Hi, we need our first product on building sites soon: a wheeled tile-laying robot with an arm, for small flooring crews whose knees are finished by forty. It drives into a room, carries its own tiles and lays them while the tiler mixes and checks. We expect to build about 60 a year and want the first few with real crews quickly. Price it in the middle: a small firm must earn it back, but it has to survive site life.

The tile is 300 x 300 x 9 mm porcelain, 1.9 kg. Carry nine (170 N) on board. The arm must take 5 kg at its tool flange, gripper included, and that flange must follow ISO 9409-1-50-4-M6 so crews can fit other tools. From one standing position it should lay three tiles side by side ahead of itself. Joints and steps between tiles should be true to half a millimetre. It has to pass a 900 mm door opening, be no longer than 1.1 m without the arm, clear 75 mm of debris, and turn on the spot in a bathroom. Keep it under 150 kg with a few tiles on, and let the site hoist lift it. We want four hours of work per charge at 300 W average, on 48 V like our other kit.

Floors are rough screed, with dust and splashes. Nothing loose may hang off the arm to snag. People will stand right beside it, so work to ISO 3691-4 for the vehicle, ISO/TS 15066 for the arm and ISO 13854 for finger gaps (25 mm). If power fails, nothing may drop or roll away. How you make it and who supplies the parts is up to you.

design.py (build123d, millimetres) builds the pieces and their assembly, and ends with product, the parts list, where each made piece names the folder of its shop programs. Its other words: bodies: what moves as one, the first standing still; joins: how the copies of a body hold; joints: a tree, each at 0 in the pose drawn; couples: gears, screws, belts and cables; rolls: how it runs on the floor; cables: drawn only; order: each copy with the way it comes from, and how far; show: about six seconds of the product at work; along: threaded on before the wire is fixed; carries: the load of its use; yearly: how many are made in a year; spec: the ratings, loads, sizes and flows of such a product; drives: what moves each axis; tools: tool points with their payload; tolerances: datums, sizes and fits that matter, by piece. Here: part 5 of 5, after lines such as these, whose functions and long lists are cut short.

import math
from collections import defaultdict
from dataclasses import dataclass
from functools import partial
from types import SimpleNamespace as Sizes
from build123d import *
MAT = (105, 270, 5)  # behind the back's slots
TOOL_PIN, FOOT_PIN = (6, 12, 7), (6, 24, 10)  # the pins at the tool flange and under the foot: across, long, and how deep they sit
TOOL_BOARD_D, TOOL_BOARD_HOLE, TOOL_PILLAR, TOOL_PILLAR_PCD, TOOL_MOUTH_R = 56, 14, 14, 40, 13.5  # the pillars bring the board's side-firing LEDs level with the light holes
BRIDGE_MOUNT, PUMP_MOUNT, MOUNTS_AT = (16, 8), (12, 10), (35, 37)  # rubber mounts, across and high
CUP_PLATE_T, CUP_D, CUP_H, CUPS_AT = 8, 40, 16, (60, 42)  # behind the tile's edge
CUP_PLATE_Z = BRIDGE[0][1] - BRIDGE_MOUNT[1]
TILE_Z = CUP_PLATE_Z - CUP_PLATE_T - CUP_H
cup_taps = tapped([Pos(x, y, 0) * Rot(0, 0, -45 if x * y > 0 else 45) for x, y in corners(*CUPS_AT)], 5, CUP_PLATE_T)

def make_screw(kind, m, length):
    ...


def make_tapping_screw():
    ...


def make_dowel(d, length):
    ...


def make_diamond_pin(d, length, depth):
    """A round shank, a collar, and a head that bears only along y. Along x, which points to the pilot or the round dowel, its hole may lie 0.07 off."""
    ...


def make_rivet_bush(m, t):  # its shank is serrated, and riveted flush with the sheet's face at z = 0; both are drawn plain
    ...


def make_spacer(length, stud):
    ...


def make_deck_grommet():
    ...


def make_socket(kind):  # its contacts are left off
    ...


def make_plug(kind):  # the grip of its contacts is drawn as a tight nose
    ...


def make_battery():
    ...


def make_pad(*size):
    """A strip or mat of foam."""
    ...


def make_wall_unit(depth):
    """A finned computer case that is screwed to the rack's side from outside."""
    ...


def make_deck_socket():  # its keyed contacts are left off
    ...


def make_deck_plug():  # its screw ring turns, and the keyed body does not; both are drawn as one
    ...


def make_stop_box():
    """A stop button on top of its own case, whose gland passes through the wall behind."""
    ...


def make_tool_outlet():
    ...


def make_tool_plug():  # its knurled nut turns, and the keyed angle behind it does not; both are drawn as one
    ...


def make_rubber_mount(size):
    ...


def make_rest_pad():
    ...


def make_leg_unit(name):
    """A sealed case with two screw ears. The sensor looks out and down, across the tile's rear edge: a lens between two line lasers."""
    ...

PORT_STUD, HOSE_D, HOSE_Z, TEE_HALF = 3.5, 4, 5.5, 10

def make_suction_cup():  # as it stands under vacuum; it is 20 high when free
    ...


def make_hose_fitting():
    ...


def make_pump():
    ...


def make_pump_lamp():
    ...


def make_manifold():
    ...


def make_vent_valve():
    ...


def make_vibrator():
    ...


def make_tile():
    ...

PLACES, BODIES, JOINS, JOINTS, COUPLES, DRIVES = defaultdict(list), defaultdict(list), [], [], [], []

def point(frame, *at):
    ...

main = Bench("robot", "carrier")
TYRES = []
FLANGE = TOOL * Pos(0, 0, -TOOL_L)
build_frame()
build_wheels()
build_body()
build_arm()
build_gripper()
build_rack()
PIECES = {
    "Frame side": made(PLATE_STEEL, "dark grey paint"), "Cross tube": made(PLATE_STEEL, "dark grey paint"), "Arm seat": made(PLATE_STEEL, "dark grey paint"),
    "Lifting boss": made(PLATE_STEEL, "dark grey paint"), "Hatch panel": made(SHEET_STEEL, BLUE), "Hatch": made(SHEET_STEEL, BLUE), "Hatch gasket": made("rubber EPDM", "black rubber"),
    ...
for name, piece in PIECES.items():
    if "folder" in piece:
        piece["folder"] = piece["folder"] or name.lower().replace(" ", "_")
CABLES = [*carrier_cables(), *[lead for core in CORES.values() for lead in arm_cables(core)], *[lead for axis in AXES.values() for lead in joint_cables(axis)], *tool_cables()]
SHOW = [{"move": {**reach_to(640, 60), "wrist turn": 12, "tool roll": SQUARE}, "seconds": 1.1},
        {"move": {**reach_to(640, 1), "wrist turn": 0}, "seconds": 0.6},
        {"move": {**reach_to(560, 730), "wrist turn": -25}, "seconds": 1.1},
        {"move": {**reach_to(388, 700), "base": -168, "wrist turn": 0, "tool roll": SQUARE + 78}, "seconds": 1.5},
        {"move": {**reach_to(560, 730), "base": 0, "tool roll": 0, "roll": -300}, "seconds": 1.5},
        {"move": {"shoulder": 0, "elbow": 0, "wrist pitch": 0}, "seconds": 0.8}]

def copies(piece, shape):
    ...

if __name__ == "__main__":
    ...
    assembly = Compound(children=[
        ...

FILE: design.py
        *copies("Tool outlet", make_tool_outlet()),  # Tool outlet
        *copies("Tool plug", make_tool_plug()),  # Tool plug
        *copies("Tile sensor", make_leg_unit("Tile sensor")),  # Tile sensor
        *copies("Distributor", make_leg_unit("Distributor")),  # Distributor
        *copies("Spacer M3x14", make_spacer(TOOL_PILLAR, 6)),  # Spacer M3x14
        *copies("Dowel 6x12", make_dowel(6, 12)),  # Dowel 6x12
        *copies("Diamond pin 6x12", make_diamond_pin(*TOOL_PIN)),  # Diamond pin 6x12
        *copies("Rubber mount", make_rubber_mount(PUMP_MOUNT)),  # Rubber mount
        *copies("Bridge mount", make_rubber_mount(BRIDGE_MOUNT)),  # Bridge mount
        *copies("Rest pad", make_rest_pad()),  # Rest pad
        *copies("Hose fitting", make_hose_fitting()),  # Hose fitting
        *copies("Vacuum pump", make_pump()),  # Vacuum pump
        *copies("Pump lamp", make_pump_lamp()),  # Pump lamp
        *copies("Valve manifold", make_manifold()),  # Valve manifold
        *copies("Vent valve", make_vent_valve()),  # Vent valve
        *copies("Vibrator", make_vibrator()),  # Vibrator
        *copies("Suction cup", make_suction_cup()),  # Suction cup
        *copies("Tile", make_tile()),  # Tile
        *copies("Battery", make_battery()),  # Battery
        *copies("Battery socket", make_socket("Battery")),  # Battery socket
        *copies("Battery plug", make_plug("Battery")),  # Battery plug
        *copies("Filter mat", make_pad(*MAT)),  # Filter mat
        *copies("Stop box", make_stop_box()),  # Stop box
        *copies("Rivet bush M5x3", make_rivet_bush(5, 3)),  # Rivet bush M5x3
        *copies("Arm controller", make_wall_unit(70)),  # Arm controller
        *copies("Computer", make_wall_unit(60)),  # Computer
        *copies("Deck grommet", make_deck_grommet()),  # Deck grommet
        *copies("Deck socket", make_deck_socket()),  # Deck socket
        *copies("Deck plug", make_deck_plug()),  # Deck plug
        *copies("Button screw M3x6", make_screw("Button", 3, 6)),  # Button screw M3x6
        *copies("Button screw M4x12", make_screw("Button", 4, 12)),  # Button screw M4x12
        *copies("Button screw M4x16", make_screw("Button", 4, 16)),  # Button screw M4x16
        *copies("Button screw M4x8", make_screw("Button", 4, 8)),  # Button screw M4x8
        *copies("Button screw M5x12", make_screw("Button", 5, 12)),  # Button screw M5x12
        *copies("Button screw M5x16", make_screw("Button", 5, 16)),  # Button screw M5x16
        *copies("Button screw M8x16", make_screw("Button", 8, 16)),  # Button screw M8x16
        *copies("Cap screw M2.5x10", make_screw("Cap", 2.5, 10)),  # Cap screw M2.5x10
        *copies("Cap screw M2.5x16", make_screw("Cap", 2.5, 16)),  # Cap screw M2.5x16
        *copies("Cap screw M3x10", make_screw("Cap", 3, 10)),  # Cap screw M3x10
        *copies("Cap screw M3x12", make_screw("Cap", 3, 12)),  # Cap screw M3x12
        *copies("Cap screw M3x20", make_screw("Cap", 3, 20)),  # Cap screw M3x20
        *copies("Cap screw M3x8", make_screw("Cap", 3, 8)),  # Cap screw M3x8
        *copies("Cap screw M4x16", make_screw("Cap", 4, 16)),  # Cap screw M4x16
        *copies("Cap screw M5x14", make_screw("Cap", 5, 14)),  # Cap screw M5x14
        *copies("Cap screw M5x16", make_screw("Cap", 5, 16)),  # Cap screw M5x16
        *copies("Cap screw M6x25", make_screw("Cap", 6, 25)),  # Cap screw M6x25
        *copies("Cap screw M8x25", make_screw("Cap", 8, 25)),  # Cap screw M8x25
        *copies("Flat screw M3x10", make_screw("Flat", 3, 10)),  # Flat screw M3x10
        *copies("Flat screw M3x8", make_screw("Flat", 3, 8)),  # Flat screw M3x8
        *copies("Flat screw M5x16", make_screw("Flat", 5, 16)),  # Flat screw M5x16
        *copies("Flat screw M6x20", make_screw("Flat", 6, 20)),  # Flat screw M6x20
        *copies("Tapping screw", make_tapping_screw()),  # Tapping screw
    ])

product = {
    "name": "Wheeled tile-laying robot",
    "yearly": 60,
    "pieces": PIECES,
    "bodies": {"carrier": [], **{name: members for name, members in BODIES.items() if name != "carrier"}},
    "joins": JOINS,
    "tolerances": {"together": [["Elbow", "Forearm"]]},  # the two dowel holes through their lap
    "joints": JOINTS,
    "couples": COUPLES,
    "drives": DRIVES,
    "rolls": {"along": [1, 0, 0], "wheels": TYRES},
    "tools": [{"on": "Tool housing-1", "at": point(FLANGE), "payload_kg": 5}],
    "carries": [{"on": ["Rack lid-1"], "newtons": 170}],  # a stack of nine tiles
    "cables": CABLES,
    "order": main.steps,
    "show": SHOW,
    "spec": {"grams": 124000,
             "volts": 48, "watts": 300, "run_hours": 4,
             # The passage through one cup and its tee; from there the hoses among the cables lead to valve and pump
             "flows": [{"of": "air", "bar": 0.6, "in": point(FLANGE, *CUPS_AT, TILE_Z + 2), "out": point(FLANGE * Pos(0, 0, CUP_PLATE_Z) * cup_taps.places[0], TEE_HALF - 2, 0, HOSE_Z), "bore": 2}],
             "mates": [["Tool housing-1", "PCD 50"]]},
}
